**Hand-over note: reception robot, after the visit to a clinic and hotel group**

They are short of front-desk staff. They want a wheeled indoor robot that greets visitors, answers questions, shows media and leads people to a room. It has a touch screen in its chest, a head that turns and nods, and two flippers for arms that only wave and point. They like a rounded, friendly figure.

**Volume and cost:** 300 a year. Aim for 4,500 euros each in parts and assembly, and 150,000 euros for all tooling.

**Where it goes**
- Doorways 900 mm clear, ceilings no issue below 1.7 m.
- Hard floors, short carpet, ramps up to 1:12. Dry, heated rooms.
- Two people lift it into a van: 60 kg at most.

**What it does**
- Leads at 0.4 m/s or more.
- Runs 8 hours on a charge and recharges within 10.
- Their docks stay: 29.4 V, 3 A, on two rounded sprung contacts 250 mm apart, standing 23 mm above the floor.
- Touch picture at least 250 mm across the diagonal, its middle 1.0 to 1.3 m up, for standing and seated visitors.
- Head turns 50 degrees each way and nods 10 each way. Arms rise forward by 80 degrees. They carry nothing.

**Safety and abuse**
- It must never drive off a stair.
- It must stop when it touches a person or thing near the floor.
- A stop button ends all driven movement; only a deliberate reset restarts it.
- Without power it must stand still on a ramp, yet one person must be able to roll it away.
- A 50 N push at 1.2 m must not tip it over.
- Children will pull the arms: 50 N at the tip, any direction, no damage.

**Service:** their technician changes the battery on site with hand tools, while the robot stands.

The designer's answer:

**1. What ramps, pushes and pulls ask for**

I plan for 50 kg, or 490 N.
- A 1:12 ramp takes 490 × 0.083 = 41 N, plus about 10 N of rolling drag. On two 160 mm wheels that is 51 × 0.08 / 2 = 2.0 N m each.
- The push is 50 N × 1.2 m = 60 N m at the floor.
- The pull on an arm 345 mm long is 17 N m.
- A day at 55 W needs 440 Wh.

**2. Driven wheels in the middle, on one sprung axle**

The driven wheels stand 262 mm left and right of the centre, with a caster 262 mm ahead and another behind. The robot turns on the spot within its own width. With the driven wheels at the rear, the front would sweep a circle of about 1.2 m.

Four wheels need suspension. At the foot of a ramp a rigid axle would hang 262 / 12 / 2 = 11 mm clear and lose its drive. The axle therefore has 14 mm of droop and 12 mm of bump.

Separate springs for each wheel lose. With 3 N/mm under each wheel, 262 mm from the middle, the 60 N m push would lean the body 8 degrees, so it would fall onto its stops. Two 40 × 10 mm aluminium bars join both motor carriers instead, and the whole axle slides on four 12 mm rods.

Four springs of 1.5 N/mm, squeezed 42 mm, give 250 N. The axle's own weight adds about 95 N. The driven wheels thus carry 345 N, and the ramp needs a grip of only 51 / 345 = 0.15.

**3. Drives that hold without power**

Each wheel has a 60 W brushless motor with a 50:1 gearhead: 0.191 N m × 50 × 0.68 = 6.5 N m against 2.0 needed. At 60 rpm it runs 0.5 m/s. A spring-applied brake gives 0.2 × 50 = 10 N m against 1.6 on the ramp. A twist-lock knob at the back releases both brakes by cable, to let a dead robot roll.

**4. Battery low, contacts beside the caster**

A 24 V, 25 Ah pack holds 600 Wh and charges in 25 / 3 = 8.3 hours. One of 20 Ah, 480 Wh, would miss the day's 440 Wh once it had lost 8% of its capacity. The 35 cells of 5 Ah, 21.7 mm thick and 70 mm long, lie in two blocks of up to 4 by 5: 88 × 110 × 140 mm in a case of 110 × 130 × 200 mm. It lies across the back of the base, where it lifts out. Two brass strips, 250 mm apart and 20.5 mm above the floor, meet the dock; the front caster passes between its contacts.

**5. Stairs and ankles**

Eight infrared sensors watch the floor ahead of wheels and casters, in both directions. Those at the casters lean out 45 degrees and look 82 mm ahead of a trailing caster. A stop from full speed should take up to 60 mm, still to be tested.

A thin safety edge runs round the rim. It has little travel, so speed does the protecting: 0.5 m/s only forward and with 0.6 m clear ahead, otherwise 0.1 m/s. At that speed the robot carries 0.5 × 50 × 0.1² = 0.25 J. These guards act on the motor drivers directly, without the computer.

**6. A steel spine, so that the skin can open**

Load-bearing shells would save a frame, but they must come off for service. Two 40 × 20 × 2 mm steel tubes carry barrel, chest, arms and head. The 50 N push gives 51 N m at their foot. Sideways, where they are weakest, that is 51,000 / 2,700 mm³ = 19 MPa.

**7. Form the large shells, mould the small ones**

Injection moulds for the dome, barrel and chest would swallow the tooling sum at 300 sets a year. These shells are vacuum-formed in ABS, and front and back halves share a tool. Forming gives no bosses, so ABS blocks are bonded in for the screws.

Head, collar, screen housing, arm wells and flippers are injection-moulded, because they need lips, bosses or true edges. Pods at the sides of the base would complete the figure, but they would stand about 60 mm outside the safety edge with no sensing, and take three more moulds. The base therefore stays plain.

**8. Arms that give way**

A raised flipper of about 0.4 kg needs at most 0.4 × 9.81 × 0.15 = 0.6 N m. A stepper with a 20:1 gearhead gives 0.42 × 20 × 0.7 = 5.9 N m. A geared servo straight on the arm would take a child's 17 N m in its teeth. Here a coupling slips at 4.5 N m, which is 13 N at the tip.

At the end of travel a steel pin takes the pull. Sideways, the 12 mm shaft sees 102 MPa, and its two bearings, 15 mm apart, see 1,150 N.

**9. A head with its cables inside**

A motor directly under the neck would block the cables. The pan spindle is hollow, with an 18 mm bore, and a belt drives it 4:1 from a stepper: 0.42 × 4 = 1.7 N m. A servo nods the head through a 20-tooth pinion and an 80-tooth rack. Its current is limited to hold the head to 3.5 N m, since fingers can reach the head's opening round the collar.

**10. Screen**

The picture is 258 × 130 mm, leans back 8 degrees and has its middle about 1,160 mm up.

**Making**
- Laser-cut and bent steel or aluminium: chassis plate, deck, brackets, trays. Holes, bends and chamfers, no tools.
- Welded steel: the frame, tapped after welding.
- Turned or milled: hubs, shafts, bearing housings, wheel carriers.
- Vacuum-formed and routed ABS: dome, barrel, waist, belt, chest. Draft and rounded edges.
- Injection-moulded ABS: nine moulds with the acrylic eye lenses; one flipper and one arm well serve both sides.
- Printed PA12: belly bezel, service panel, pinion guard.
- Bought: motors, drivers, battery, computer, display, cameras, sensors, casters, bearings, safety edge.

**Cables**
- The trunk rises between the tubes through a 38 mm grommet and is tied to two rungs.
- Slack loops serve the axle, pan and tilt.

**Assembly and service**
1. Posts, casters, contacts and sensors on the chassis plate; then axle, springs, drivers and deck.
2. Frame, computer, camera, speakers.
3. Waist cone, then the barrel closes round it.
4. Top plate with shoulders and neck, built on the bench; then screen and chest front.
5. Head; plug in its cables; chest back; flippers.
6. Battery, then both dome halves.

A flipper comes off with the chest shut. For the battery, four screws under the rim free the rear dome.

**Check against the brief**

The low ultrasonic sensors, the nod servo's cut-off and the soft cover at the neck asked for below are still missing from the model that follows, and hold up its release.
- Doorway 900 mm: met, 667 mm over the rim.
- Height 1.7 m: met, 1,525 mm, about 1,535 with the head tilted.
- Mass 60 kg: met at the planned 50 kg; weigh the first one.
- Ramp 1:12: met, in torque and axle travel: 6.5 N m against 2.0 at each wheel, and 14 mm of droop and 12 mm of bump against 11.
- Short carpet: met. The drives pull 2 × 6.5 / 0.08 = 162 N, which leaves 121 N for drag even on the ramp.
- 0.4 m/s: met with a clear path, 0.5 m/s. In a crowd it creeps at 0.1.
- 8 hours: met, 600 / 55 = 10.9 hours with a new battery run right down, and still 8 when it has lost 27% of its capacity.
- Dock: the strips press its contacts down by 2.5 mm, but on the way in these pass only 1 mm under the safety edge: to be tested.
- Recharge: 8.3 hours at full current, with computer and screen asleep on the dock; the slower end of the charge is to be tested. Awake, the two would take 23 W, about 0.9 A, and 25 / 2.1 = 12 hours would be too long. A sleeping computer lets the stop relays open, so someone must press the reset after charging.
- Picture: met, 289 mm diagonal, about 1,160 mm up.
- Head and arms: met, 60 and 15 degrees each way; arms 90 forward.
- Stairs: to be tested. Just after a change of direction a caster still leads, and the margin falls to 46 mm, less than a stop from full speed. Each driver therefore keeps to 0.1 m/s, which stops in at most 60 / 5 = 12 mm, for 200 mm after every reset and after its wheel changes direction, and the computer holds the other wheel to the same. That is eleven times the casters' trail of 18 mm; whether they have swung round by then belongs to the test. The reset counts because the stop relays cut the drivers' supply, so they can't know which way the robot last rolled.
- Stop on touch: met at 0.1 m/s all round the rim, which is outermost near the floor; missed at full speed. A flipper raised forward reaches about 100 mm past the rim, 1.2 m up and with no sensing, so the controller must keep the arms down while the robot drives. The ultrasonic sensor sits 467 mm up, so a low thing that it overlooks may be met at 0.5 m/s, with 0.5 × 50 × 0.5² = 6.3 J. Ultrasonic sensors low across the front must limit the speed too; their number and height have to be worked out.
- Stop button and reset: met for wheels, arms and the head's turn, whose supply two relays in series cut until the reset is pressed. Not shown for the nod: its servo runs on the motion board's 5 V, whose branch to the servo must go off with these relays too.
- Standing without power: met, 10 N m against 1.6 at each wheel. Rolling away: the knob frees both brakes, but the push that turns two 50:1 gearheads is to be tested.
- Tipping: the line from a wheel to a caster passes 176 mm from the middle at worst, so 490 × 0.176 / 1.2 = 72 N by calculation, to be tested. From about 30 N forward the rear caster lifts and the body pitches up to 3 degrees on its springs. At 50 N the centre of mass must stay 60 / 490 = 122 mm inside that line, which leaves 54 mm for this lean and for its own offset; both have to be worked out.
- Arm pull: shaft and bearings hold a single pull by calculation, with 102 MPa against a yield of about 300, and 1,150 N against a static rating of about 2,300. Repeated pulls on the notch at the shaft's shoulder, the stop pin and the bearing bracket have still to be worked out; the bond between hub and flipper is to be tested.
- Battery change: met. One hex key undoes the dome's four screws and the straps' four, and the pack lifts out over the rear caster.
- Cost: not costed. Parts and assembly need quotes against 4,500 euros, and all tools against 150,000, before release. Formed shells, shared tools and bought drives serve it.

Other trade-offs: the wheels hang on the gearheads' own bearings, whose life is to be tested. For fingers ISO 13854 asks a gap of 25 mm. Between head and chest about 31 mm stay open; a neck 25 mm shorter would leave 6. At full nod about 30 mm stay open between the collar and the front or back of the head's opening; an opening 15 mm shorter at each end would leave 15. Towards its sides the opening narrows to a few millimetres and misses the 25, so a soft cover for the gap has to be designed before release. The opening's edge lies about 55 mm below the tilt axis there, so the head pushes with 3.5 / 0.055 = 64 N, and what that does to a finger is to be tested.

design.py (build123d, millimetres) builds the pieces and their assembly, and ends with product, the parts list, where each made piece names the folder of its shop programs. Its other words: bodies: what moves as one, the first standing still; joins: how the copies of a body hold; joints: a tree, each at 0 in the pose drawn; holds_by: the pair that keeps a setting, or hand, or load; stops: copies that meet at the end of a range; couples: gears, screws, belts and cables; rolls: how it runs on the floor; springs: their two ends; cables: drawn only; order: each copy with the way it comes from, and how far; show: about six seconds of the product at work; along: threaded on before the wire is fixed; yearly: how many are made in a year; spec: the ratings, loads, sizes and flows of such a product; drives: what moves each axis; tools: tool points with their payload; unit: two parts of one bought reducer or screw. Part 1 of 4:

FILE: design.py
"""Reception robot: two driven wheels, two flippers, a head that pans and tilts, and a touch screen in the chest.

The robot faces -y. Large shells and the frame have their origin on the floor under the robot's axis.
"""
import math
from bisect import bisect
from functools import cache
from itertools import accumulate

from build123d import *


# ---------------------------------------------------------------- sizes of the skin
SEAM = 0.25  # half the gap between two shell halves
GLUE = 0.1  # bond line
CORNER_R = 1.5  # inside corners between moulded walls; the outside takes one wall more

# Turned outlines: start radius, start height, lean from upright, then (radius, sweep) arcs; radius 0 is a straight of that length.
DOME = (329, 12, 3, ((0, 45), (250, 17), (155, 28), (210, 32), (0, 23), (6, -77), (0, 22)))
DOME_WALL, DOME_Z0, DOME_Z1 = 3.0, 24, 246  # trimmed below the barrel's foot, so that each half slides out under it
LEAD_HOLE = (8, 41, -45)  # diameter, height and angle of the hole for the bumper's lead
BARREL = (139, 225, -18.5, ((900, 20.5), (450, 18.5), (320, 31)))
BARREL_WALL, BARREL_Z0, BARREL_Z1, WAIST_Z = 3.0, 247, 694, 806.5
WAIST_GASKET = (149, 138)
BELT_WALL, BELT_Z0, BELT_Z1 = 1.7, 680, 708
BUMPER_T, BUMPER_H = 5, 27

# Chest sections: height, half width, half depth, fullness (2 is an ellipse)
CHEST = ((796, 72, 72, 2), (817, 77, 76, 2), (851, 104, 93, 2.1), (901, 140, 115, 2.2), (951, 168, 133, 2.3), (1000, 188, 146, 2.4), (1060, 208, 158, 2.55),
         (1140, 225, 168, 2.7), (1220, 233, 172, 2.8), (1330, 237, 175, 2.9))
CHEST_WALL, CHEST_Z0, CHEST_EDGE = 3.0, 810, 8
SADDLE_Z, SADDLE_R, SADDLE_DRAFT, SEAM_DRAFT = 1280, 1200, 3, 1.5
SHOULDER_Z = 1190
WELL = ((0, 1262), (42, 1249), (68, 1216), (79, 1170), (79, 1120), (71, 1050), (59, 985), (42, 921), (22, 874), (0, 856))  # half width, height
WELL_X, WELL_WALL, WELL_FLAT_Z, WELL_INSET = 206, 2.5, 1150, CHEST_WALL + 0.5
WELL_FLOOR = ((198, 1100), (184, 1050), (165, 1000), (145, 951), (117, 901), (90, 862), (72, 838))  # below the flat: x, height

SCREEN_Y, SCREEN_Z, SCREEN_LEAN = -200, 1164, 8  # middle of the window
HOUSING_W, HOUSING_BELOW, HOUSING_ABOVE, HOUSING_WALL, HOUSING_DEEP, HOUSING_GAP = 344, 88, 103, 2.5, 130, 0.4
WINDOW_W, WINDOW_H = 300, 150
MIC_X, MIC_V, MIC_D = 78, 90, 12
BUTTON_V, BUTTON_DEPTH, BUTTON_D = -39, 40, 12

NECK_D, NECK_HOLE = 116, 120
HEAD_Z, HEAD_A, HEAD_C, HEAD_WALL = 1425, 192, 100, 2.8
FACE = (-182, 2.1, 1.85, -13)  # length, fullness across and upright, drop of the middle at the tip
OCCIPUT = (185, 2.25, 2.35, 4)
VISOR_Y, VISOR_WALL = -135, 2.3
EYE_X, EYE_Z, EYE_A, EYE_B, EYE_SLANT, LENS_GAP = 58, -6, 27, 16, 15, 0.2
LENS_FLAT_X = 83.7  # a flat on each lens's outer tip keeps the gate's stub off the visor

# Rows of lofted limbs: place along, two sides, two faces, fullness, widest line.
FLIPPER = ((-60, -60, 60, 226, 260, 2.4, 238), (15, -65, 65, 228, 264, 2.4, 242), (45, -66, 66, 231, 267, 2.4, 246), (90, -63, 63, 237, 272, 2.4, 252), (140, -58, 58, 242, 275, 2.3, 257),
           (190, -52, 52, 242, 274, 2.3, 256), (240, -44, 44, 239, 269, 2.2, 252), (290, -33, 33, 231, 258, 2.2, 243), (346, -20, 20, 214, 237, 2.2, 225))
FLIPPER_ENDS = dict(start=(60, "z"), end=(20, "dome"))
FLIPPER_WALL, DRUM_X, DRUM_R = 2.4, 209, 50
BEZEL_W, BEZEL_Z0, BEZEL_Z1, BEZEL_PROUD = 48, 380, 622, 2
SLOT_W, SLOT_H, SLOT_Z, PANE_Y = 24, 150, 530, -176
FRONT_SONAR_V, SONAR_HOLE = (SLOT_W - SLOT_H) / 2, 18.2  # in the round foot of the slot
CAMERA_SLOT = (SLOT_W + 9, SLOT_H + 11)  # in the barrel, behind the bezel

# ---------------------------------------------------------------- sizes of the base
AXLE_Z, WHEEL_X, WHEEL_D, WHEEL_W = 80, 262, 160, 40
CASTER_Y, CASTER_H, CASTER_D, CASTER_TRAIL = 262, 70, 50, 18
CHASSIS_R, CHASSIS_Z, CHASSIS_T, CHASSIS_CORNER, EDGE_BREAK = 320, 28, 4, 2, 0.5
FLOOR_Z = CHASSIS_Z + CHASSIS_T
DECK_Z, DECK_T, DECK_L, DECK_W = 166, 4, 480, 192
RIM_D, WHEEL_BAY = 136, WHEEL_D + 6  # the bay is open outward, so that a wheel slides off its shaft and drops out
CARRIER_X, CARRIER_T, CARRIER_LOW, CARRIER_EAR, CARRIER_TOP = 214, 24, -28, 32, 66  # heights from the axle
GEARHEAD_OFFSET, GEARHEAD_PCD, GEARHEAD_PILOT, AXLE_D = 18, 104, 34, 15  # 90 mm GU gearhead, key 5 x 5 to DIN 6885
WHEEL_RATIO, WHEEL_GEARS, WHEEL_ROTOR, WHEEL_PINION = 50, (70, -58, -30), (40, -114, -84), (15, -134, -44)  # gear room, rotor and its shaft: diameter, from and to along the axle
AIR_GAP, JOURNAL_GAP = 0.3, 0.02  # round a motor's rotor, and round its shaft
GEARHEAD_HOLES = [(u, v + GEARHEAD_OFFSET) for u, v in (((GEARHEAD_PCD / 2) * math.cos(k * math.pi / 4), (GEARHEAD_PCD / 2) * math.sin(k * math.pi / 4)) for k in (1, 3, 5, 7))]
ROD_X, ROD_Y, ROD_D, BUSH_D, BUSH_L = CARRIER_X + CARRIER_T / 2, 66, 12, 16, 20
# Two tie bars join the carriers to one axle, which slides as a whole and so holds the body upright. Its springs put two thirds of the weight
# on the driven wheels, and the casters share the rest. The foot of a 1:12 ramp asks 11 of droop, its crest 11 of bump.
DROOP, BUMP, BUMP_STOP_D = 14, 12, 20
TIE_T, TIE_H, TIE_Y, TIE_V, TIE_PITCH, TIE_THREAD = 10, 40, 51.5, -6, 26, (5, 14)  # one on each side of the gearheads; its middle from the axle
BUMP_STOP_H = DECK_Z - AXLE_Z - CARRIER_TOP - BUMP
BUFFER_H = AXLE_Z + CARRIER_LOW - DROOP - FLOOR_Z
SPRING_D, SPRING_WIRE, SPRING_COILS, SPRING_FREE = 18, 1.8, 17, 96  # 1.5 N/mm, 62 N as fitted, 41 N at full droop, 80 N at full bump
SPRING_FITTED = DECK_Z - AXLE_Z - CARRIER_EAR
# A knob in the service panel pulls the release levers of both brakes, so that a robot without power can be wheeled away.
BRAKE_BACK, LEVER_Z, LEVER_R, LEVER_T, ABUTMENT_V = -147, -150, 36, 3, 32  # along the axle from the carrier; the abutment's height over the motor's axis
RELEASE_PULL, RELEASE_L, BOWDEN_D, BOWDEN_HOLE = 15, 45, 4, 10
LEVER_SWING = math.degrees(1 / LEVER_R)  # for each mm of cable
POST_AT, POST_D = 80, 18
CASTER_HOLES, CASTER_FEET = 19, (78, 18)
BATTERY_L, BATTERY_W, BATTERY_H, BATTERY_Y, BATTERY_PLAY, BATTERY_SOCKET_Z = 200, 110, 130, 155, 1.5, 118  # it lies across the back, and lifts out there
TRAY_T, TRAY_LIP, PAD_T, STRAP_X, STRAP_Y = 2, 20, 2, 116, 32
BATTERY_Z = FLOOR_Z + TRAY_T
DRIVER_X, DRIVER_Y, DRIVER_HOLES = 165, -150, 52
POWER_Y, POWER_BOARD, POWER_HOLES = -152, (200, 112), [(x, y) for y in (51, -51) for x in (95, 0, -95)]
POWER_PLUGS = {"battery": (-83, -36), "switch": (-43, -36), "stop": (-55, 2.5), "reset": (76, 10), "right wheel": (77, -41), "left wheel": (77, -27), "motion": (77, -13), "socket": (-77, -18), "dock": (-77, -5),
               "computer": (-14, 32), "ultrasonic": (9, 32), "status": (26, 28), "left control": (-92, 24), "right control": (94, 24), "front bumper": (-19, 48), "rear bumper": (17, 48),
               "front left wheel": (-84, 48), "rear left wheel": (-68, 48), "rear left caster": (-52, 48), "front left caster": (-36, 48),
               "front right caster": (32, 48), "rear right caster": (48, 48), "rear right wheel": (64, 48), "front right wheel": (80, 48)}  # first pin of each
DOCK_X, DOCK_Y, DOCK_T, DOCK_HOLES, STRIP_T, STRIP_HOLES = 125, -222, 6, 24, 1.5, 20  # one contact on each side of the front caster's track
DOCK_SINK_D, DOCK_SINK = 8.5, 3.5  # the earthed screw heads lie 2.8 behind the contact face
DROP_SENSORS, DROP_D, DROP_L = {"caster": (102, 278), "wheel": (250, 170)}, 12, 45  # four of each: ahead of every wheel, whichever way the robot runs
# The casters' sensors lean outward and look under the rim, 82 ahead of a trailing caster; a stop from 0.5 m/s takes 55 to 60.
DROP_LEAN, DROP_UP, DROP_NOTCH_W, DROP_NOTCH_Y = 45, 16, 18, 284
DROP_BRACKET_W, DROP_BRACKET_T, DROP_BRACKET_HOLES = 24, 3, [(x, -34) for x in (6, -6)]
DOME_BLOCK_R, DOME_BLOCK_ANGLES = 305, (-22, -60, -120, -158)  # in the front half
BOARD_T, CABLE_HOLE = 1.6, 44

# ---------------------------------------------------------------- sizes of the frame and what it carries
FOOT_W, PLATE_T, TAB_T = 190, 5, 4
TUBE_X, TUBE_W, TUBE_H, TUBE_WALL = 40, 20, 40, 2
FOOT_Z = DECK_Z + DECK_T
TOP_Z, TOP_T = 1225, 6
TOP_FACE = TOP_Z + TOP_T
TUBE_Z0, TUBE_Z1 = FOOT_Z + PLATE_T, TOP_Z - PLATE_T
FLANGE_HOLES, RUNG_Y, RUNG_Z = (42, 33), -2.5, (660, 830)
SEAM_FIXINGS = {"low": (124, 300, 30), "high": (150, 640, 30), "waist": (61, 832, 20)}  # screw x and z, height of tab and block
BLOCK_T, BLOCK_GAP, WAIST_BLOCK_ROOT = 10, 0.05, 55
BLOCK_FACE = TAB_T / 2 + BLOCK_T
COMPUTER_Z, COMPUTER_HOLES = 350, 70
SHELF_Z, SHELF_SCREW_Z = 482, 464
CAMERA_Z, CAMERA_BACK_Y, CAMERA_HOLES, CAMERA_PLUG_V = 555, -148, 22.5, -36
SPEAKER_Y, SPEAKER_X, SPEAKER_Z, SPEAKER_HOLES, SPEAKER_L, FAN_Z, FAN_HOLES = 158, 38, 525, 21, 40, 598, 25
PANEL_Z, PANEL_Y, PANEL_W, PANEL_H = 400, 164.5, 80, 70
PANEL_OPENING, GRILLE_D = (PANEL_W + 1, PANEL_H + 1, 8.5), 6
ROCKER_AT, JACK_AT, SONAR_AT, RESET_AT, RELEASE_AT, ROCKER_HOLE = (-16, 14), (22, 14), (0, -16), (25, -16), (-25, -16), (30, 22)
MOTION_Z, MOTION_BOARD, MOTION_HOLES, MOTION_TRAY_HOLES = 1020, (130, 100), (60, 45), 64
MOTION_PLUGS = {"supply": (-15, -41), "bus": (28, -43), "left motor": (-34, 41), "pan motor": (2, 41), "right motor": (38, 41), "left home": (54, 2), "pan home": (54, -10), "right home": (54, -22),
                "servo": (-57, 2), "eyes": (-44, 2)}  # first pin of each
STOP_Z, STOP_HOLE = 1170, 22.5  # IEC 60947-5-1 hole for a 22 mm button
CHEST_TAB_X, CHEST_TAB_Y, CHEST_TAB_Z, CHEST_TAB_FOOT = 140, 112, 1258, 96
OPENING_W, OPENING_Z0, OPENING_Z1 = 336, 1078, 1252
DISPLAY_W, DISPLAY_H, DISPLAY_FRONT, DISPLAY_BACK, VESA = 306, 160, 4, 20, 75  # VESA MIS-D 75
HOUSING_BOSSES = [(u, v) for u in (-160, 160) for v in (-60, 30)]
SCREEN_FLANGE_HOLES = [(x, -112) for x in (-60, 60)] + [(x, -92) for x in (-60, 60)]

# ---------------------------------------------------------------- sizes of shoulder, neck and head
BRACKET_T, BEARING_BRACKET_T = 2, 4
GEARMOTOR_X, COUPLING_X, SHAFT_END_X, COLLAR_X, BEARINGS_X, HUB_X = 124, 128.5, 147, 163, 175, 202
GEARMOTOR_PCD, HOUSING_PCD, DRIVE_PIN_R, STOP_PIN_R, STOP_PIN_SEAT = 28, 46, 17, 20, 4.98
SHOULDER_RATIO, SHOULDER_ROTOR, SHOULDER_PINION = 20, (26, -65, -43), (5, -71, -20)  # rotor and its shaft: diameter, from and to behind the gearhead's face
MOTOR_BRACKET_HOLES, BEARING_BRACKET_HOLES, WELL_HOLES = (107, 14), (191, 40), (43, 16)
COUPLING_D, COUPLING_L, COUPLING_SCREWS, COLLAR_W, HOME_R = 29, 34, (7, 27), 7, 22
ARM_BACK, ARM_FORWARD, OVERRUN = 20, 90, 2
FLIPPER_SCREWS = (85, 190, 280)  # below the shoulder
HUB_RIBS, HUB_RIB_H, HUB_RING_T = 8, 17, 2
ARM_HUB_D, ARM_HUB_NOSE, ARM_HUB_L, ARM_HUB_FLAT, ARM_HUB_BORE, DRIVE_PIN_HOLE = 52, 44, 19, 23, 16, 5.1
ARM_HUB_TURN, ARM_SCREW_Z, ARM_SCREW_D = 225, 10.5, 6  # the hub's flat and its set screw face down at 45 degrees, where a key passes the well's rim
PAN_RANGE, PAN_CENTRES, PAN_TEETH, BELT_PITCH = 60, 67.3, (80, 20), 2  # closed GT2 belt, 240 long
PAN_LOW_Z, PAN_HIGH_Z = 1206, 1227  # undersides of the bearings
PAN_PCD = 74  # a straight driver passes the spindle's pulley
PULLEY_Z, VANE_Z, VANE_R, VANE_W, VANE_T, PAN_SENSOR_Y = 1241, 1257, 58, 16, 5, -53
PAN_POST_R, PAN_POST_D, PAN_POST_H = 56, 12, 29
PAN_POST_ANGLE = PAN_RANGE + OVERRUN + math.degrees(math.asin((VANE_W + PAN_POST_D) / 2 / PAN_POST_R))
PAN_SLIDE = (-4, 1)  # the motor slides in to take the belt, and out to tighten it
NEMA17 = 15.5  # half of the 31 mm hole square
COLLAR_Z0, COLLAR_Z1, COLLAR_HOLES = 1266, 1343, (53, 37)  # so long that a finger has 25 between head and chest
YOKE_Z, YOKE_X, YOKE_PCD = 1345, 38, 36
TILT_Z, TILT_RANGE, MODULE, RACK_TEETH, PINION_TEETH, TILT_PIN_R = 1385, 15, 1, 80, 20, 30
TILT_SEAT, TILT_BORE = 15.99, 8.03  # a press fit for F688 bearings; a slip fit on the shaft
TILT_ROD_X, TILT_ROD_L, TILT_ROD_HOLE, TILT_BUFFER = -50, 110, 6.03, 10  # the stop rod and its rubber sleeves
PINION_Y = MODULE * (RACK_TEETH + PINION_TEETH) / 2
SERVO_HOLES = [(PINION_Y + 10 + y, z) for y, z in ((24, 5), (-24, 5), (-24, -5), (24, -5))]
HOOD_R, HOOD_WALL, HOOD_H, HOOD_FOOT, HOOD_HOLES = 12.2, 1.8, 15.4, 3, [(PINION_Y + 22, z) for z in (14, -14)]  # the guard over the pinion
RACK_X, RACK_T, RACK_HOLES = 44, 10, ((24, 6.5), (24, -6.5))
RAIL_T, RAIL_FRONT, RAIL_BACK, RAIL_SCREW_X, RAIL_SCREW_Z = 2, -122, 155, 70, (1390, 1425)
FACE_Z, FACE_BOARD, FACE_HOLES, FACE_BOARD_Y, LENS_HOLES = HEAD_Z + EYE_Z, (170, 44), (26, 16), -143, 14
FACE_PLUG_X = 36  # on the board's back, behind a hole in the head's wall

PITCH = {3: 0.5, 4: 0.7, 5: 0.8, 6: 1, 8: 1.25}
CLEAR = {3: 3.4, 4: 4.5, 5: 5.5, 6: 6.6, 8: 9}
CLINCH_HOLE, STANDOFF_HOLE, INSERT_HOLE, RIVET_NUT_HOLE = 5.4, 4.2, 5, 6


# ---------------------------------------------------------------- shape helpers
def sin(degrees):
    return math.sin(math.radians(degrees))


def cos(degrees):
    return math.cos(math.radians(degrees))


def tan(degrees):
    return math.tan(math.radians(degrees))


def polar(r, degrees):
    return r * cos(degrees), r * sin(degrees)


def corners(a, b):
    return [(a, b), (-a, b), (-a, -b), (a, -b)]


def at(origin, z=(0, 0, 1), x=None):
    """A place whose z points along z."""
    return Plane(origin, x_dir=x or ((0, 1, 0) if abs(Vector(z).normalized().X) > 0.7 else tuple(Vector(1, 0, 0) - Vector(z).normalized() * Vector(z).normalized().X)), z_dir=z).location


def slab(x=(-900, 900), y=(-900, 900), z=(-900, 1900)):
    return Solid.make_box(x[1] - x[0], y[1] - y[0], z[1] - z[0], Plane((x[0], y[0], z[0])))


def rod(d, z0, z1, place=Location(), d1=None):
    """A cylinder along the z of place; with d1, a cone."""
    base = Plane.XY.offset(z0)
    return place * (Solid.make_cone(d / 2, d1 / 2, z1 - z0, base) if d1 else Solid.make_cylinder(d / 2, z1 - z0, base))


def turned(outline):
    """A body of revolution about z from its (diameter, z) corners."""
    return Solid.revolve(Face(Wire.make_polygon([(d / 2, 0, z) for d, z in outline])), 360, Axis.Z)


def contour(outline, inset=0):
    """The edges of a turned outline in the xz plane, moved inward by inset."""
    r, z, lean, arcs = outline
    edges = []
    for radius, sweep in arcs:
        if radius:
            signed = math.copysign(radius, sweep)
            cr, cz = r - signed * cos(lean), z - signed * sin(lean)
            edges.append(Edge.make_three_point_arc(*[(cr + (signed - inset) * cos(a), 0, cz + (signed - inset) * sin(a)) for a in (lean, lean + sweep / 2, lean + sweep)]))
            lean += sweep
            r, z = cr + signed * cos(lean), cz + signed * sin(lean)
        else:
            start = Vector(r - inset * cos(lean), 0, z - inset * sin(lean))
            edges.append(Edge.make_line(start, start + Vector(-sin(lean), 0, cos(lean)) * sweep))
            r, z = r - sweep * sin(lean), z + sweep * cos(lean)
    return edges


def half_section(outline, inset=0):
    edges = contour(outline, inset)
    low, high = edges[0] @ 0, edges[-1] @ 1
    return Face(Wire([*edges, *Wire.make_polygon([high, (0, 0, high.Z), (0, 0, low.Z), low], close=False).edges()]))


@cache
def spun(outline, inset=0, seam=90):
    """The solid inside a turned outline; its seam lies at that angle."""
    return Solid.revolve(half_section(outline, inset).rotate(Axis.Z, seam), 360, Axis.Z)


@cache
def on_outline(outline, z, inset=0):
    """Radius and lean of a turned outline at a height."""
    edge, low, high = next(e for e in contour(outline, inset) if (e @ 1).Z >= z), 0, 1
    for _ in range(30):
        low, high = ((low + high) / 2, high) if (edge @ ((low + high) / 2)).Z < z else (low, (low + high) / 2)
    return (edge @ low).X, math.degrees(math.atan2(-(edge % low).X, (edge % low).Z))


def on_skin(outline, z, angle, inset=0):
    """A place on a turned skin, with z pointing outward; angle 0 is +x."""
    r, lean = on_outline(outline, z, inset)
    return at((*polar(r, angle), z), (*polar(cos(lean), angle), sin(lean)), (*polar(1, angle + 90), 0))


def faired(rows, z):
    """The values of a table of rows at z, on a smooth curve through them."""
    k = min(max(bisect([r[0] for r in rows], z) - 1, 0), len(rows) - 2)
    rate = lambda i, j: (rows[min(i + 1, len(rows) - 1)][j] - rows[max(i - 1, 0)][j]) / (rows[min(i + 1, len(rows) - 1)][0] - rows[max(i - 1, 0)][0])
    h = rows[k + 1][0] - rows[k][0]
    t = (z - rows[k][0]) / h
    return [(1 + 2 * t) * (1 - t) ** 2 * rows[k][j] + t * (1 - t) ** 2 * h * rate(k, j) + t * t * (3 - 2 * t) * rows[k + 1][j] + t * t * (t - 1) * h * rate(k + 1, j) for j in range(1, len(rows[0]))]


def section(x, y0, y1, z0, z1, n, mid, slope, side):
    """The outline of a limb across X at x: y0 to y1 wide at height mid, z0 to z1 high. Both halves lean in from mid by slope, the draft."""
    y, half, edges = (y0 + y1) / 2, (y1 - y0) / 2, []
    for high in (z1 - mid, z0 - mid):
        lean = min(slope * abs(high), 0.6 * half)
        turns = [k * math.pi / 400 for k in range(401)]
        rise = [abs(math.sin(t)) ** (2 / n) if 0 < k < 400 else 0 for k, t in enumerate(turns)]
        fine = [Vector(x, y + (half - lean * r) * math.copysign(abs(math.cos(t)) ** (2 / n), math.cos(t)), mid + high * r) for t, r in zip(turns, rise)]
        run = [0, *accumulate((b - a).length for a, b in zip(fine, fine[1:]))]
        spots = [(bisect(run, s := run[-1] * k / 12) - 1, s) for k in range(1, 12)]
        points = [fine[0], *(fine[i] + (fine[i + 1] - fine[i]) * ((s - run[i]) / (run[i + 1] - run[i])) for i, s in spots), fine[-1]]
        ways = [Vector(0, -lean, way * high).normalized() * (run[-1] / 12) for way in (1, -1)]
        edges.append(Edge.make_spline(points, ways, parameters=list(range(13)), scale=False))
    return Wire([edges[side < 0], Edge.make_line((x, y0, mid), (x, y1, mid))] if side else edges)


def rounded(rows, tip, depth, how):
    """Rows that close a limb's end over depth: a "dome", or a barrel about "z"."""
    out = []
    for f in (0.12, 0.2, 0.3, 0.4, 0.5, 0.6, 0.7, 0.8, 0.87, 0.93, 0.97, 0.99, 1):
        x = tip + depth * (1 - math.sqrt(1 - f * f))
        y0, y1, z0, z1, n, mid = faired(rows, x)
        y, fz = (y0 + y1) / 2, f if how == "dome" else 1 - (1 - f) ** 3 * 1.2
        out.append((x, y + (y0 - y) * f, y + (y1 - y) * f, mid + (z0 - mid) * fz, mid + (z1 - mid) * fz, n, mid))
    return out


def even(rows):
    """Rows at even steps, on curves that pass through the given ones and never overshoot them."""
    steps = [math.hypot(b[0] - a[0], max(abs(v - u) for u, v in zip(a[1:5], b[1:5]))) for a, b in zip(rows, rows[1:])]
    rates = [[(v - u) / h for u, v in zip(a, b)] for a, b, h in zip(rows, rows[1:], steps)]
    slopes = [rates[0], *([2 * p * q / (p + q) if p * q > 0 else 0 for p, q in zip(a, b)] for a, b in zip(rates, rates[1:])), rates[-1]]
    out, count = [], 36
    for i in range(count):
        s, k = i * sum(steps) / (count - 1), 0
        while k < len(steps) - 1 and s > steps[k]:
            s, k = s - steps[k], k + 1
        t, h = s / steps[k], steps[k]
        out.append([(1 + 2 * t) * (1 - t) ** 2 * a + t * (1 - t) ** 2 * h * p + t * t * (3 - 2 * t) * b + t * t * (t - 1) * h * q for a, b, p, q in zip(rows[k], rows[k + 1], slopes[k], slopes[k + 1])])
    return out


def laid(rows, wall, start, end):
    """A limb's rows, moved in by wall, with both ends closed."""
    slope = lambda k, i: (rows[min(k + 1, len(rows) - 1)][i] - rows[max(k - 1, 0)][i]) / (rows[min(k + 1, len(rows) - 1)][0] - rows[max(k - 1, 0)][0])
    rows = [(r[0], *(r[i] + wall * math.hypot(1, slope(k, i)) * (1 if i % 2 else -1) for i in range(1, 5)), *r[5:]) for k, r in enumerate(rows)]
    return even(rounded(rows, rows[0][0] + wall, start[0] - wall, start[1]) + rows[1:-1] + rounded(rows, rows[-1][0] - wall, wall - end[0], end[1])[::-1])


def limb(rows, start, end, plane, wall=0.0, side=0, draft=1.5):
    """A smooth solid along the plane's X. With wall, the room inside. side 1 or -1 gives what lies above or below the widest line; a room then reaches 1 past it."""
    rows = [(*r[:6], r[6] - side * (wall > 0)) for r in laid(rows, wall, start, end)]
    near = [(rows[max(k - 1, 0)], rows[min(k + 1, len(rows) - 1)]) for k in range(len(rows))]
    steep = [min(math.hypot(1, max(abs(b[1] - a[1]), abs(b[2] - a[2])) / (b[0] - a[0])), 4) for a, b in near]
    return Solid.make_loft([plane * section(*r, tan(draft) * s, side) for r, s in zip(rows, steep)])


def chest_point(z, angle, inset=0, both_halves=False):
    """A point of the chest's skin, or so far under it, at a height; angle 0 is +x. The front half's draft runs on past the seam, unless both halves are meant."""
    def point(z, angle):
        a, b, n = faired(CHEST, z)
        r = (abs(cos(angle)) ** n + abs(sin(angle)) ** n) ** (-1 / n)
        y = b * r * sin(angle)
        return Vector((a - (abs(y) if both_halves else -y) * tan(SEAM_DRAFT)) * r * cos(angle), y, z)

    normal = (point(z, angle + 1) - point(z, angle - 1)).cross(point(z + 8, angle) - point(z - 8, angle)).normalized()
    return point(z, angle) - Vector(normal.X, normal.Y, 0) * (inset / (1 - normal.Z ** 2))


@cache
def chest_body(inset=0, toward=-90):
    """The side of the chest that faces toward an angle, as a solid."""
    z0, z1 = CHEST[0][0], CHEST[-1][0]
    curves = [Edge.make_spline([chest_point(z0 + (z1 - z0) * k / 21, toward + 10 * i, inset, toward == 0) for i in range(-11, 12)], parameters=list(range(23))) for k in range(22)]
    return Solid.make_loft([Wire([c, Edge.make_line(c @ 1, c @ 0)]) for c in curves])


def saddle(inset=0):
    """All that lies over the front half of the chest's top."""
    return rod(2 * (SADDLE_R + inset), -300, 300, Pos(0, 0, SADDLE_Z) * Rot(SADDLE_DRAFT, 0, 0) * Pos(0, 0, SADDLE_R) * Rot(90, 0, 0))


@cache
def chest_half_body(inset=0):
    with BuildPart() as body:
        add(chest_body(inset))
        add(saddle(inset), mode=Mode.SUBTRACT)
        add(slab(y=(-300, 8)), mode=Mode.INTERSECT)
        fillet([e for e in body.faces().filter_by(GeomType.CYLINDER).edges() if e.center().Y < 0], CHEST_EDGE - inset)
    return body.part


def well_outline(x, grow=0):
    """The teardrop of an arm well in the plane at x."""
    half = [Vector(x, w, z) for w, z in WELL]
    way = [Vector(0, 1, 0), *((b - a).normalized() for a, b in zip(half, half[2:])), Vector(0, -1, 0)]
    half = [p + Vector(0, -t.Z, t.Y) * grow for p, t in zip(half, way)]
    steps = [0, *accumulate(math.dist(a, b) for a, b in zip(WELL, WELL[1:]))]
    return Wire([Edge.make_spline([Vector(x, s * p.Y, p.Z) for p in half], [(0, s, 0), (0, -s, 0)], parameters=steps, scale=False) for s in (1, -1)])


@cache
def head_body(half, inset=0):
    """The face or the occiput as a solid, from the seam at y = 0, about the head's middle."""
    length, across, upright, drop = half
    rings = []
    for t in (sin(87 * k / 15) for k in range(16)):
        lean = 1 - 0.03 * t * (1 - t)  # draft at the seam
        plane = Plane((0, t * (length - math.copysign(inset, length)), drop * t * t), x_dir=(1, 0, 0), z_dir=(0, -1, 0))
        rings.append(Wire([Edge.make_ellipse((HEAD_A - inset) * (1 - t ** across) ** (1 / across) * lean, (HEAD_C - inset) * (1 - t ** upright) ** (1 / upright) * lean, plane)]))
    return Solid.make_loft(rings)


def oval_plug(*rings):
    """A tapered plug inside the head's seam, through (y, inset) rings."""
    return Solid.make_loft([Wire([Edge.make_ellipse(HEAD_A - inset, HEAD_C - inset, Plane((0, y, 0), x_dir=(1, 0, 0), z_dir=(0, -1, 0)))]) for y, inset in rings], ruled=True)


def prism(shape, y0, y1):
    """A sketch, read as x and z, drawn out along y."""
    return Solid.extrude(Plane.XZ.offset(-y0) * shape.face(), (0, y1 - y0, 0))


def stadium(width, height, z=0):
    with BuildSketch() as sketch:
        with Locations((0, z)):
            SlotOverall(height, width, rotation=90)
    return sketch.sketch


def pad(width, height, radius, z=0):
    with BuildSketch() as sketch:
        with Locations((0, z)):
            RectangleRounded(width, height, radius)
    return sketch.sketch


def polygon(points, radius=0):
    with BuildSketch() as sketch:
        add(Face(Wire.make_polygon(points)))
        if radius:
            fillet(sketch.vertices(), radius)
    return sketch.sketch


def arc_slot(r, middle, half_angle, width):
    with BuildSketch() as sketch:
        SlotArc(Edge.make_circle(r, start_angle=middle - half_angle, end_angle=middle + half_angle), width)
    return sketch.sketch


def runs(fold):
    """The straight runs of a bent sheet's middle line, each as start, end, and the bend that follows (left is positive)."""
    _, points, t, r = fold
    points = [Vector(p) for p in points]
    ways = [(b - a).normalized() for a, b in zip(points, points[1:])]
    turns = [0, *(math.degrees(math.atan2(a.cross(b).Z, a.dot(b))) for a, b in zip(ways, ways[1:])), 0]
    back = [(r + t / 2) * tan(abs(turn) / 2) for turn in turns]
    return [(points[k] + way * back[k], points[k + 1] - way * back[k + 1], turns[k + 1]) for k, way in enumerate(ways)]


def bent(fold, low, high):
    """A bent sheet. fold: the plane of its section, its middle line there, thickness and inside radius; low to high along the plane's normal."""
    plane, _, t, _ = fold
    edges, ends = [], []
    for side in (t / 2, -t / 2):
        lines = [(a + (n := Vector(0, 0, 1).cross((b - a).normalized()) * side), b + n) for a, b, _ in runs(fold)]
        edges += [Edge.make_line(a, b) for a, b in lines] + [Edge.make_tangent_arc(b, b - a, c) for (a, b), (c, _) in zip(lines, lines[1:])]
        ends.append((lines[0][0], lines[-1][1]))
    edges += [Edge.make_line(a, b) for a, b in zip(*ends)]
    return Solid.extrude(plane.offset(low) * Face(Wire(edges)), plane.z_dir * (high - low))


def tapped(d, depth, place):
    """A blind thread under the z = 0 of place, with its core hole three pitches deeper."""
    core, drilled = round(d - PITCH[d] + 0.01, 1), depth + 3 * PITCH[d]
    return place * turned([(0, 0), (d, 0), (d, -depth), (core, -depth), (core, -drilled), (0, -drilled - core / 2 / tan(59))])


def gear_face(teeth, backlash):
    """An involute wheel with a tooth on +x."""
    pitch = MODULE * teeth / 2
    base, root, tip = pitch * cos(20), pitch - 1.25 * MODULE, pitch + MODULE
    involute = lambda r: math.degrees(math.tan(a := math.acos(base / r)) - a)
    half = lambda r: 90 / teeth - math.degrees(backlash / 2 / pitch) + involute(pitch) - involute(max(r, base))
    edges = []
    for a in (k * 360 / teeth for k in range(teeth)):
        edges += [Edge.make_three_point_arc(*[polar(r, a + s * half(r)) for r in (root, pitch, tip)]) for s in (-1, 1)]
        edges += [Edge.make_three_point_arc(*[polar(tip, a + s * half(tip)) for s in (-1, 0, 1)]),
                  Edge.make_three_point_arc(polar(root, a + half(root)), polar(root, a + 180 / teeth), polar(root, a + 360 / teeth - half(root)))]
    return Face(Wire(edges))


SCREEN = at((0, SCREEN_Y, SCREEN_Z), (0, -cos(SCREEN_LEAN), sin(SCREEN_LEAN)))
FLIPPER_PLANE = Plane((0, 0, 0), x_dir=(0, 0, -1), z_dir=(1, 0, 0))
UP, DOWN, FRONT, BACK, OUT, IN = (0, 0, 1), (0, 0, -1), (0, -1, 0), (0, 1, 0), (1, 0, 0), (-1, 0, 0)


# ---------------------------------------------------------------- formed shells
LEAD = on_skin(DOME, *LEAD_HOLE[1:])


def make_base_dome():
    """The front or the back half."""
    with BuildPart() as dome:
        add(spun(DOME))
        add(slab(y=(-400, -SEAM), z=(DOME_Z0, DOME_Z1)), mode=Mode.INTERSECT)
        add(spun(DOME, DOME_WALL), mode=Mode.SUBTRACT)
        add(rod(LEAD_HOLE[0], -6, 2, LEAD), mode=Mode.SUBTRACT)
    return dome.part


def barrel_half(side):
    with BuildPart() as half:
        add(spun(BARREL, 0, -90 * side))
        add(slab(y=sorted((side * SEAM, side * 300)), z=(BARREL_Z0, BARREL_Z1)), mode=Mode.INTERSECT)
        add(spun(BARREL, BARREL_WALL, -90 * side), mode=Mode.SUBTRACT)
    return half.part


def make_barrel_front():
    with BuildPart() as shell:
        add(barrel_half(-1))
        add(prism(stadium(*CAMERA_SLOT, SLOT_Z), -200, -150), mode=Mode.SUBTRACT)
    return shell.part


GRILLES = [(x + u, z + v) for x, z in ((-SPEAKER_X, SPEAKER_Z), (SPEAKER_X, SPEAKER_Z), (0, FAN_Z)) for ring in range(4)
           for u, v in (polar(9 * ring, 60 * k / max(ring, 1)) for k in range(max(6 * ring, 1)))]  # rings of holes before both speakers and the fan
BARREL_ACCESS = [(s * x, z) for x, z, _ in (SEAM_FIXINGS["low"], SEAM_FIXINGS["high"]) for s in (1, -1)]


def make_barrel_back():
    with BuildPart() as shell:
        add(barrel_half(1))
        add(prism(pad(*PANEL_OPENING, PANEL_Z), 150, 200), mode=Mode.SUBTRACT)
        add([rod(10, 30, 200, at((x, 0, z), BACK)) for x, z in BARREL_ACCESS], mode=Mode.SUBTRACT)
        add([rod(GRILLE_D, 150, 200, at((x, 0, z), BACK)) for x, z in GRILLES], mode=Mode.SUBTRACT)
    return shell.part


def make_waist_cone():
    with BuildPart() as cone:
        add(spun(BARREL))
        add(slab(z=(BARREL_Z1 + SEAM, WAIST_Z)), mode=Mode.INTERSECT)
        add(spun(BARREL, BARREL_WALL), mode=Mode.SUBTRACT)
    return cone.part


def make_belt():
    """One half is bonded to each half of the barrel; together they hold the cone down."""
    with BuildPart() as belt:
        add(spun(BARREL, -GLUE - BELT_WALL))
        add(slab(y=(-300, -SEAM), z=(BELT_Z0, BELT_Z1)), mode=Mode.INTERSECT)
        add(spun(BARREL, -GLUE), mode=Mode.SUBTRACT)
    return belt.part


@cache
def chest_half():
    with BuildPart() as half:
        add(chest_half_body())
        add(slab(y=(-300, -SEAM), z=(CHEST_Z0, 1400)), mode=Mode.INTERSECT)
        add(chest_half_body(CHEST_WALL), mode=Mode.SUBTRACT)
        add([Solid.extrude(Face(well_outline(s * 70)), (s * 200, 0, 0)) for s in (1, -1)], mode=Mode.SUBTRACT)
        add(rod(NECK_HOLE, SADDLE_Z - 20, SADDLE_Z + 20), mode=Mode.SUBTRACT)
    return half.part


def make_chest_front():
    with BuildPart() as shell:
        add(chest_half())
        add(prism(pad(OPENING_W, OPENING_Z1 - OPENING_Z0, 6, (OPENING_Z0 + OPENING_Z1) / 2), -250, -80), mode=Mode.SUBTRACT)
    return shell.part


def stop_place():
    """The stop button's seat on a chest half."""
    rise = chest_point(STOP_Z + 10, -90) - chest_point(STOP_Z - 10, -90)
    return at(chest_point(STOP_Z, -90), Vector(1, 0, 0).cross(rise))


CHEST_ACCESS = [(s * x, z) for x, z in (SEAM_FIXINGS["waist"][:2], (CHEST_TAB_X, CHEST_TAB_Z)) for s in (1, -1)]


def make_chest_back():  # drawn facing -y like the front
    with BuildPart() as shell:
        add(chest_half())
        add([rod(10, 30, 200, at((x, 0, z), FRONT)) for x, z in CHEST_ACCESS], mode=Mode.SUBTRACT)
        add(rod(STOP_HOLE, -8, 3, stop_place()), mode=Mode.SUBTRACT)
    return shell.part


def eye_outline(side, grow=0):
    with BuildSketch() as sketch:
        with Locations((side * EYE_X, EYE_Z)):
            Ellipse(EYE_A + grow, EYE_B + grow, rotation=side * EYE_SLANT)
    return sketch.sketch


def eye(side, grow=0):
    return prism(eye_outline(side, grow), -200, VISOR_Y - 5)


def make_visor():
    with BuildPart() as visor:
        add(head_body(FACE))
        add(slab(y=(-300, VISOR_Y - GLUE)), mode=Mode.INTERSECT)
        add(head_body(FACE, VISOR_WALL), mode=Mode.SUBTRACT)
        add([eye(1), eye(-1)], mode=Mode.SUBTRACT)
    return visor.part


# ---------------------------------------------------------------- moulded shells: each is a body less a room
def hollowed(body, room):
    with BuildPart() as shell:
        add(body)
        add(room, mode=Mode.SUBTRACT)
    return shell.part


def boss(d, length, place):
    """A boss with draft that ends at place and stands on what lies under it."""
    return rod(d + 2 * length * tan(0.6), -length, 0, place, d)


def core_pin(d, length, place):
    return rod(d - 2 * length * tan(0.55), -length, 1, place, d + 2 * tan(0.55))


def neck_opening():
    with BuildPart() as opening:
        with BuildSketch(Plane.XY.offset(-HEAD_C - 5)):
            SlotOverall(NECK_D + 92, NECK_D + 6, rotation=90)  # leaves a finger 25 at front and back, at full tilt
            Polygon((NECK_D / 2 + 6, 0), (NECK_D / 2 + 2.5, 57), (-NECK_D / 2 - 2.5, 57), (-NECK_D / 2 - 6, 0), (-NECK_D / 2 - 2.5, -57), (NECK_D / 2 + 2.5, -57), align=None)  # draft
        extrude(amount=30)
    return opening.part


def head_front_body():
    with BuildPart() as body:
        add(head_body(FACE))
        add(slab(y=(VISOR_Y, 10)), mode=Mode.INTERSECT)
        add(oval_plug((0, 1.45), (4, 1.6)))  # lip
        posts = [at((x, FACE_BOARD_Y, EYE_Z + z), FRONT) for x, z in corners(*FACE_HOLES)]
        add([boss(5.6, 9, p) for p in posts])
        add([core_pin(2.3, 8.4, p) for p in posts], mode=Mode.SUBTRACT)
    return body.part


def head_front_room():
    wall_y = VISOR_Y + HEAD_WALL
    with BuildPart() as room:
        add(head_body(FACE, HEAD_WALL))
        add(slab(y=(wall_y, -3)), mode=Mode.INTERSECT)
        fillet(room.faces().sort_by(Axis.Y)[0].edges(), 2 * CORNER_R)  # the corner is obtuse
        add(oval_plug((-4, HEAD_WALL - 0.05), (6, HEAD_WALL - 0.25)))
        rails = [at((s * RAIL_SCREW_X, RAIL_FRONT, z - HEAD_Z), BACK) for s in (1, -1) for z in RAIL_SCREW_Z]
        lens = [at((s * LENS_HOLES, wall_y + 6, EYE_Z + s * LENS_HOLES), BACK) for s in (1, -1)]
        add([boss(9, 12, p) for p in rails] + [boss(4.8, 8, p) for p in lens], mode=Mode.SUBTRACT)
        add([rod(INSERT_HOLE, -10, 1, p) for p in rails] + [core_pin(1.7, 6, p) for p in lens])
        add([rod(d, -HEAD_WALL - 1, 1, at((x, wall_y, EYE_Z), BACK)) for d, x in ((18, 0), (16, FACE_PLUG_X))])
        add(neck_opening())
    return room.part


def make_head_front():
    return hollowed(head_front_body(), head_front_room())


HEAD_SEATS = [at((s * RAIL_SCREW_X, RAIL_BACK + HEAD_WALL, RAIL_SCREW_Z[1] - HEAD_Z), BACK) for s in (1, -1)]


def head_back_body():
    with BuildPart() as body:
        add(head_body(OCCIPUT))
        add([rod(10, 0, 35, p, 11.2) for p in HEAD_SEATS], mode=Mode.SUBTRACT)
    return body.part


def head_back_room():
    with BuildPart() as room:
        add(head_body(OCCIPUT, HEAD_WALL))
        add(oval_plug((-1, 1.25), (4.4, 1.45)))
        add([rod(14, -HEAD_WALL, 35, p, 15.3) for p in HEAD_SEATS], mode=Mode.SUBTRACT)
        add([rod(CLEAR[4], -HEAD_WALL - 1, 1, p) for p in HEAD_SEATS])
        add(neck_opening())
    return room.part


def make_head_back():
    return hollowed(head_back_body(), head_back_room())


def eye_lens(side):
    with BuildPart() as lens:
        add(head_body(FACE))
        add(eye(side, -LENS_GAP), mode=Mode.INTERSECT)
        add(slab((-LENS_FLAT_X, LENS_FLAT_X)), mode=Mode.INTERSECT)
        add(head_body(FACE, VISOR_WALL), mode=Mode.SUBTRACT)
    return lens.part


def make_left_eye_lens():
    return eye_lens(1)


def make_right_eye_lens():
    return eye_lens(-1)


COLLAR_H, COLLAR_WALL, COLLAR_FLANGE_D = COLLAR_Z1 - COLLAR_Z0, 2.5, 142


def collar_cup(inset, z0):
    with BuildPart() as cup:
        add(rod(NECK_D + 1.5 - 2 * inset, z0, COLLAR_H - inset, d1=NECK_D - 1.5 - 2 * inset))
        fillet(cup.edges().sort_by(Axis.Z)[-1], 6 - inset)
    return cup.part


def neck_collar_body():
    with BuildPart() as body:
        add(collar_cup(0, 0))
        Cylinder(COLLAR_FLANGE_D / 2, COLLAR_WALL, align=(Align.CENTER, Align.CENTER, Align.MIN))
        fillet(body.faces().filter_by(Plane.XY).sort_by(Axis.Z)[1].inner_wires().edges(), CORNER_R)
    return body.part


def neck_collar_room():
    with BuildPart() as room:
        add(collar_cup(COLLAR_WALL, -1))
        add(rod(COLLAR_FLANGE_D, -1, 0))
        fillet(room.faces().filter_by(Plane.XY).sort_by(Axis.Z)[1].inner_wires().edges(), CORNER_R + COLLAR_WALL)
        add([rod(51, 1, COLLAR_H + 1)] + [rod(CLEAR[4], -1, COLLAR_WALL + 1, Pos(*p)) for p in corners(*COLLAR_HOLES)])
    return room.part


def make_neck_collar():
    return hollowed(neck_collar_body(), neck_collar_room())


def flipper_seam(depth):
    """The x of the flipper's seam, so far below the shoulder."""
    return faired(FLIPPER, depth)[5]


FLIPPER_JOINTS = [at((round(flipper_seam(d)), 0, -d), IN) for d in FLIPPER_SCREWS]  # where the bosses of both skins meet
DRUM = at((DRUM_X, 0, 0), OUT)
ARM_HUB = DRUM * Rot(0, 0, ARM_HUB_TURN)
ARM_SCREW = at((0, 0, ARM_SCREW_Z), BACK)  # in the hub, with z outward


def flipper_outer_body():
    with BuildPart() as body:
        add(limb(FLIPPER, plane=FLIPPER_PLANE, side=1, **FLIPPER_ENDS))
    return body.part


def flipper_outer_room():
    with BuildPart() as room:
        add(limb(FLIPPER, plane=FLIPPER_PLANE, side=1, wall=FLIPPER_WALL, **FLIPPER_ENDS))
        add([boss(6, 25, p * Pos(0, 0, -2)) for p in FLIPPER_JOINTS], mode=Mode.SUBTRACT)
        add([core_pin(2.3, faired(FLIPPER, d)[3] - flipper_seam(d) - FLIPPER_WALL - 2.5, p * Pos(0, 0, -2)) for d, p in zip(FLIPPER_SCREWS, FLIPPER_JOINTS)])
    return room.part


def make_flipper_outer():
    return hollowed(flipper_outer_body(), flipper_outer_room())


def drum(inset, height):
    with BuildPart() as body:
        add(rod(2 * (DRUM_R - inset), inset, height, d1=2 * (DRUM_R - inset + (height - inset) * tan(2))))
        fillet(body.edges().sort_by(Axis.Z)[0], 6 - inset)
    return DRUM * body.part


def drum_root(part):
    """The edges along which the drum meets the blade."""
    return part.faces().filter_by(GeomType.CONE).edges().filter_by(GeomType.BSPLINE)


def flipper_inner_body():
    with BuildPart() as body:
        add(limb(FLIPPER, plane=FLIPPER_PLANE, side=-1, **FLIPPER_ENDS))
        add(drum(0, 28.5))
        fillet(drum_root(body), CORNER_R)
        add([rod(9, -2, 2, p) for p in FLIPPER_JOINTS])
        add([rod(6.6, 0.4, 25, p, 7.4) for p in FLIPPER_JOINTS], mode=Mode.SUBTRACT)  # screw wells
    return body.part


def hub_round(grow, z0, z1, draft):
    """The arm hub's outline with its flat, grown and given draft."""
    d = ARM_HUB_D + 2 * grow
    return ARM_HUB * rod(d, z0, z1, d1=d + 2 * (z1 - z0) * tan(draft)).cut(Pos(0, ARM_HUB_FLAT + grow, z0) * Rot(-draft, 0, 0) * slab((-50, 50), (0, 50), (-50, 50)))


def hub_ribs():
    """Ribs from the ring round the hub out to the drum's wall, which carry a pull at the tip."""
    top = FLIPPER_WALL + HUB_RIB_H
    rib = Solid.extrude(Plane.YZ.offset(ARM_HUB_FLAT) * polygon([(-0.9, 1), (0.9, 1), (0.7, top - 1), (-0.7, top - 1)]).face(), (DRUM_R - ARM_HUB_FLAT - 1, 0, 0))
    return [DRUM * Rot(0, 0, 360 * (k + 0.5) / HUB_RIBS) * rib for k in range(HUB_RIBS)]


def flipper_inner_room():
    with BuildPart() as room:
        add(limb(FLIPPER, plane=FLIPPER_PLANE, side=-1, wall=FLIPPER_WALL, **FLIPPER_ENDS))
        add(drum(FLIPPER_WALL, 29.5))
        fillet(drum_root(room), CORNER_R + FLIPPER_WALL)
        add(hub_round(GLUE + HUB_RING_T, 1, FLIPPER_WALL + HUB_RIB_H, -0.6), mode=Mode.SUBTRACT)  # the ring round the hub
        fillet(room.faces().sort_by(Axis.X)[0].inner_wires().edges(), CORNER_R)
        add(hub_ribs() + [rod(10.2, -2, 25, p, 11) for p in FLIPPER_JOINTS], mode=Mode.SUBTRACT)
        add([rod(3.2, -3, 1, p) for p in FLIPPER_JOINTS])
        add([hub_round(GLUE, FLIPPER_WALL, FLIPPER_WALL + HUB_RIB_H + 1, 0.6), rod(ARM_HUB_NOSE + 4 * GLUE, -1, 4, DRUM)])
    return room.part


def make_flipper_inner():
    with BuildPart() as skin:
        add(hollowed(flipper_inner_body(), flipper_inner_room()))
        add(rod(CLEAR[ARM_SCREW_D], ARM_HUB_FLAT - 1, DRUM_R + 2, ARM_HUB * ARM_SCREW), mode=Mode.SUBTRACT)  # the way to the hub's set screw
    return skin.part

def well_tub(wall):
    """The hollow of an arm well, grown by wall, open toward +x."""
    floor = [(WELL_X, WELL_FLAT_Z), *WELL_FLOOR]
    way = [Vector(0, 0, -1), *((Vector(b[0], 0, b[1]) - Vector(a[0], 0, a[1])).normalized() for a, b in zip(floor, floor[2:] + floor[-1:]))]
    line = [Vector(x, -100, z) + Vector(t.Z, 0, -t.X) * wall for (x, z), t in zip(floor, way)]
    curve = Edge.make_spline(line, [way[0], way[-1]])
    rest = Wire.make_polygon([line[-1], (300, -100, line[-1].Z), (300, -100, 1300), (line[0].X, -100, 1300), line[0]], close=False)
    with BuildPart() as tub:
        add(Solid.make_loft([well_outline(60, wall - 1.5), well_outline(260, wall + 1.5)], ruled=True))
        add(Solid.extrude(Face(Wire([curve, *rest.edges()])), (0, 200, 0)), mode=Mode.INTERSECT)
        fillet([e for e in tub.edges() if abs(e.center().Y) > 1 and e.center().X < WELL_X + 1], CORNER_R + wall)  # round the floor
    return tub.part


WELL_BOSSES = [at((BEARINGS_X, y, SHOULDER_Z + z), IN) for y, z in corners(*WELL_HOLES)]


def arm_well_body():
    with BuildPart() as body:
        add(well_tub(WELL_WALL))
        add([boss(9, WELL_X - 1 - BEARINGS_X, p) for p in WELL_BOSSES])
        add([rod(INSERT_HOLE, -9, 1, p) for p in WELL_BOSSES] + [core_pin(INSERT_HOLE - 0.2, WELL_X - WELL_WALL - BEARINGS_X, p) for p in WELL_BOSSES], mode=Mode.SUBTRACT)
    return body.part


def arm_well_room():
    with BuildPart() as room:
        add(well_tub(0))
        add(rod(53, -WELL_WALL - 1, 1, at((WELL_X, 0, SHOULDER_Z), OUT)))
    return room.part


def make_arm_well():
    with BuildPart() as well:
        add(arm_well_body())
        add(chest_body(WELL_INSET, 0), mode=Mode.INTERSECT)  # its rim lies just under the chest's skin
        add(arm_well_room(), mode=Mode.SUBTRACT)
    return well.part


def housing_box(inset):
    """The screen housing's box, with its face on z = 0 and a top that follows the saddle."""
    rings = []
    for depth in (inset, HOUSING_DEEP):
        grow = depth * tan(1) - inset
        u, low, high = HOUSING_W / 2 + grow, -HOUSING_BELOW - grow, HOUSING_ABOVE + grow
        with BuildSketch(Plane.XY.offset(-depth)) as ring:
            with BuildLine():
                Polyline((-u, high + u * u / 2 / SADDLE_R), (-u, low), (u, low), (u, high + u * u / 2 / SADDLE_R))
                ThreePointArc((u, high + u * u / 2 / SADDLE_R), (0, high), (-u, high + u * u / 2 / SADDLE_R))
            make_face()
            fillet(ring.vertices(), 7 + grow)
        rings.append(ring.sketch.face().outer_wire())
    with BuildPart() as box:
        add(Solid.make_loft(rings, ruled=True))
        fillet(box.faces().sort_by(Axis.Z)[-1].edges(), 4 - inset)
    return box.part


def screen_housing_room():
    bosses = [at((u, v, -DISPLAY_BACK), DOWN) for u, v in HOUSING_BOSSES]
    with BuildPart() as room:
        add(housing_box(HOUSING_WALL))
        add([boss(9, DISPLAY_BACK, p) for p in bosses], mode=Mode.SUBTRACT)
        add([rod(INSERT_HOLE, -9, 1, p) for p in bosses] + [core_pin(INSERT_HOLE - 0.2, DISPLAY_BACK - HOUSING_WALL, p) for p in bosses])
        extrude(Plane.XY.offset(1) * pad(WINDOW_W, WINDOW_H, 2), amount=-5)
        add([rod(MIC_D, -4, 1, Pos(s * MIC_X, MIC_V)) for s in (1, -1)])
    return room.part


def behind_housing():
    return SCREEN.inverse() * chest_body(-HOUSING_GAP)


BUTTON = at((HOUSING_W / 2 + BUTTON_DEPTH * tan(1), BUTTON_V, -BUTTON_DEPTH), (cos(1), 0, sin(1)))


def make_screen_housing():
    with BuildPart() as housing:
        add(housing_box(0))
        add(screen_housing_room(), mode=Mode.SUBTRACT)
        add(behind_housing(), mode=Mode.SUBTRACT)
        add(rod(BUTTON_D + 0.2, -5, 1, BUTTON), mode=Mode.SUBTRACT)
    return housing.part


# ---------------------------------------------------------------- printed and cut pieces of the skin
def make_bumper():
    """A safety edge, bought to length and bonded round the rim of one half of the dome; a touch anywhere closes its contact, and a resistor at its far end shows that it is whole."""
    low, high = (on_outline(DOME, z)[0] for z in (DOME_Z0, DOME_Z0 + BUMPER_H))
    with BuildPart() as bumper:
        with BuildSketch(Plane.XZ):
            Polygon((low, DOME_Z0), (low + BUMPER_T, DOME_Z0), (high + BUMPER_T, DOME_Z0 + BUMPER_H), (high, DOME_Z0 + BUMPER_H), align=None)
        revolve(axis=Axis.Z)
        add(slab(y=(-400, -SEAM)), mode=Mode.INTERSECT)
    return bumper.part


def make_waist_gasket():
    return washer(*WAIST_GASKET, CHEST_Z0 - WAIST_Z + 1.5)  # squeezed by 30%


def make_belly_bezel():
    with BuildPart() as bezel:
        add(prism(stadium(BEZEL_W, BEZEL_Z1 - BEZEL_Z0, (BEZEL_Z0 + BEZEL_Z1) / 2), -200, -150))
        add(spun(BARREL, -GLUE), mode=Mode.SUBTRACT)
        add(prism(stadium(SLOT_W + 8, SLOT_H + 10, SLOT_Z), -200, PANE_Y))
        add(spun(BARREL, -BEZEL_PROUD), mode=Mode.INTERSECT)
        add(prism(stadium(SLOT_W, SLOT_H, SLOT_Z), -210, -150), mode=Mode.SUBTRACT)
    return bezel.part


def make_belly_window():
    with BuildPart() as pane:
        extrude(stadium(SLOT_W + 8, SLOT_H + 10), amount=2)
        add(rod(SONAR_HOLE, -1, 3, Pos(0, FRONT_SONAR_V)), mode=Mode.SUBTRACT)
    return pane.part


PANEL = at((0, PANEL_Y, PANEL_Z), BACK, (-1, 0, 0))


def make_service_panel():
    with BuildPart() as panel:
        add(prism(pad(PANEL_W + 14, PANEL_H + 14, 15, PANEL_Z), 150, 200))
        add(spun(BARREL, -GLUE, -90), mode=Mode.SUBTRACT)
        add(prism(pad(PANEL_W, PANEL_H, 8, PANEL_Z), PANEL_Y - 2.5, 200))
        add(spun(BARREL, -BEZEL_PROUD, -90), mode=Mode.INTERSECT)
        add(prism(pad(PANEL_W - 5, PANEL_H - 5, 5.5, PANEL_Z), PANEL_Y, 210), mode=Mode.SUBTRACT)
        add([PANEL * Pos(*ROCKER_AT) * slab(*((-v / 2, v / 2) for v in ROCKER_HOLE), (-4, 1))], mode=Mode.SUBTRACT)
        add([rod(d, -4, 1, PANEL * Pos(*spot)) for d, spot in ((8.3, JACK_AT), (SONAR_HOLE, SONAR_AT), (BUTTON_D + 0.3, RESET_AT), (BUTTON_D + 0.3, RELEASE_AT))], mode=Mode.SUBTRACT)
    return panel.part


def bond_block(outline, hole):
    """A block from thick sheet that is bonded into a shell, with a hole for an insert or a screw.."""
    with BuildPart() as block:
        with BuildSketch():
            add(outline)
            with Locations(hole):
                Circle(INSERT_HOLE / 2, mode=Mode.SUBTRACT)
        extrude(amount=BLOCK_T, dir=UP)
    return block.part


def make_dome_block():
    rim = on_outline(DOME, FLOOR_Z + BLOCK_T, DOME_WALL + BLOCK_GAP)[0]
    return bond_block(Face(Wire.make_circle(rim)) & Pos(DOME_BLOCK_R + 11, 0) * Face.make_rect(40, 50), (DOME_BLOCK_R, 0))


def barrel_block(level):
    """x is outward and y up; the rim lies against the barrel."""
    x, z, height = SEAM_FIXINGS[level]
    rim = [(math.sqrt(on_outline(BARREL, z + v, BARREL_WALL + BLOCK_GAP)[0] ** 2 - BLOCK_FACE ** 2), v) for v in (-height / 2, 0, height / 2)]
    return bond_block(Face(Wire([Edge.make_three_point_arc(*rim), *Wire.make_polygon([rim[2], (x - 8, height / 2), (x - 8, -height / 2), rim[0]], close=False).edges()])), (x, 0))


def make_low_block():
    return barrel_block("low")


def make_high_block():
    return barrel_block("high")


WAIST_BLOCK_X, WAIST_MITRE, WAIST_BEVEL = 84, 39.5, 6.5  # the sawn end, which lies against the chest


def waist_block(hand):
    x, _, height = SEAM_FIXINGS["waist"]
    with BuildPart() as block:
        add(bond_block(Pos(WAIST_BLOCK_ROOT + 30, 0) * Face.make_rect(60, height), (x, 0)))
        split(bisect_by=Plane((WAIST_BLOCK_X, 0, BLOCK_T / 2), z_dir=(1, -tan(WAIST_MITRE), hand * tan(WAIST_BEVEL))), keep=Keep.BOTTOM)
    return block.part


def make_waist_block_a():
    return waist_block(1)


def make_waist_block_b():
    return waist_block(-1)


def make_top_block():
    under = lambda x: SADDLE_Z - CHEST_TAB_Z + SADDLE_R - math.sqrt((SADDLE_R + CHEST_WALL + BLOCK_GAP) ** 2 - x * x) - (CHEST_TAB_Y + BLOCK_T) * tan(SADDLE_DRAFT)
    rim = [(CHEST_TAB_X + u, under(CHEST_TAB_X + u)) for u in (-20, 0, 20)]
    return bond_block(Face(Wire([Edge.make_three_point_arc(*rim), *Wire.make_polygon([rim[2], (CHEST_TAB_X + 8, -7), (CHEST_TAB_X - 8, -7), rim[0]], close=False).edges()])), (CHEST_TAB_X, 0))


def washer(outside, inside, thickness):
    with BuildPart() as ring:
        with BuildSketch():
            Circle(outside / 2)
            Circle(inside / 2, mode=Mode.SUBTRACT)
        extrude(amount=thickness)
    return ring.part


# ---------------------------------------------------------------- the base
def drilled(*patterns):
    """Circles to take out of a plate, from (diameter, spots) pairs."""
    return [Face(Wire.make_circle(d / 2, Plane((x, y, 0)))) for d, spots in patterns for x, y in spots]
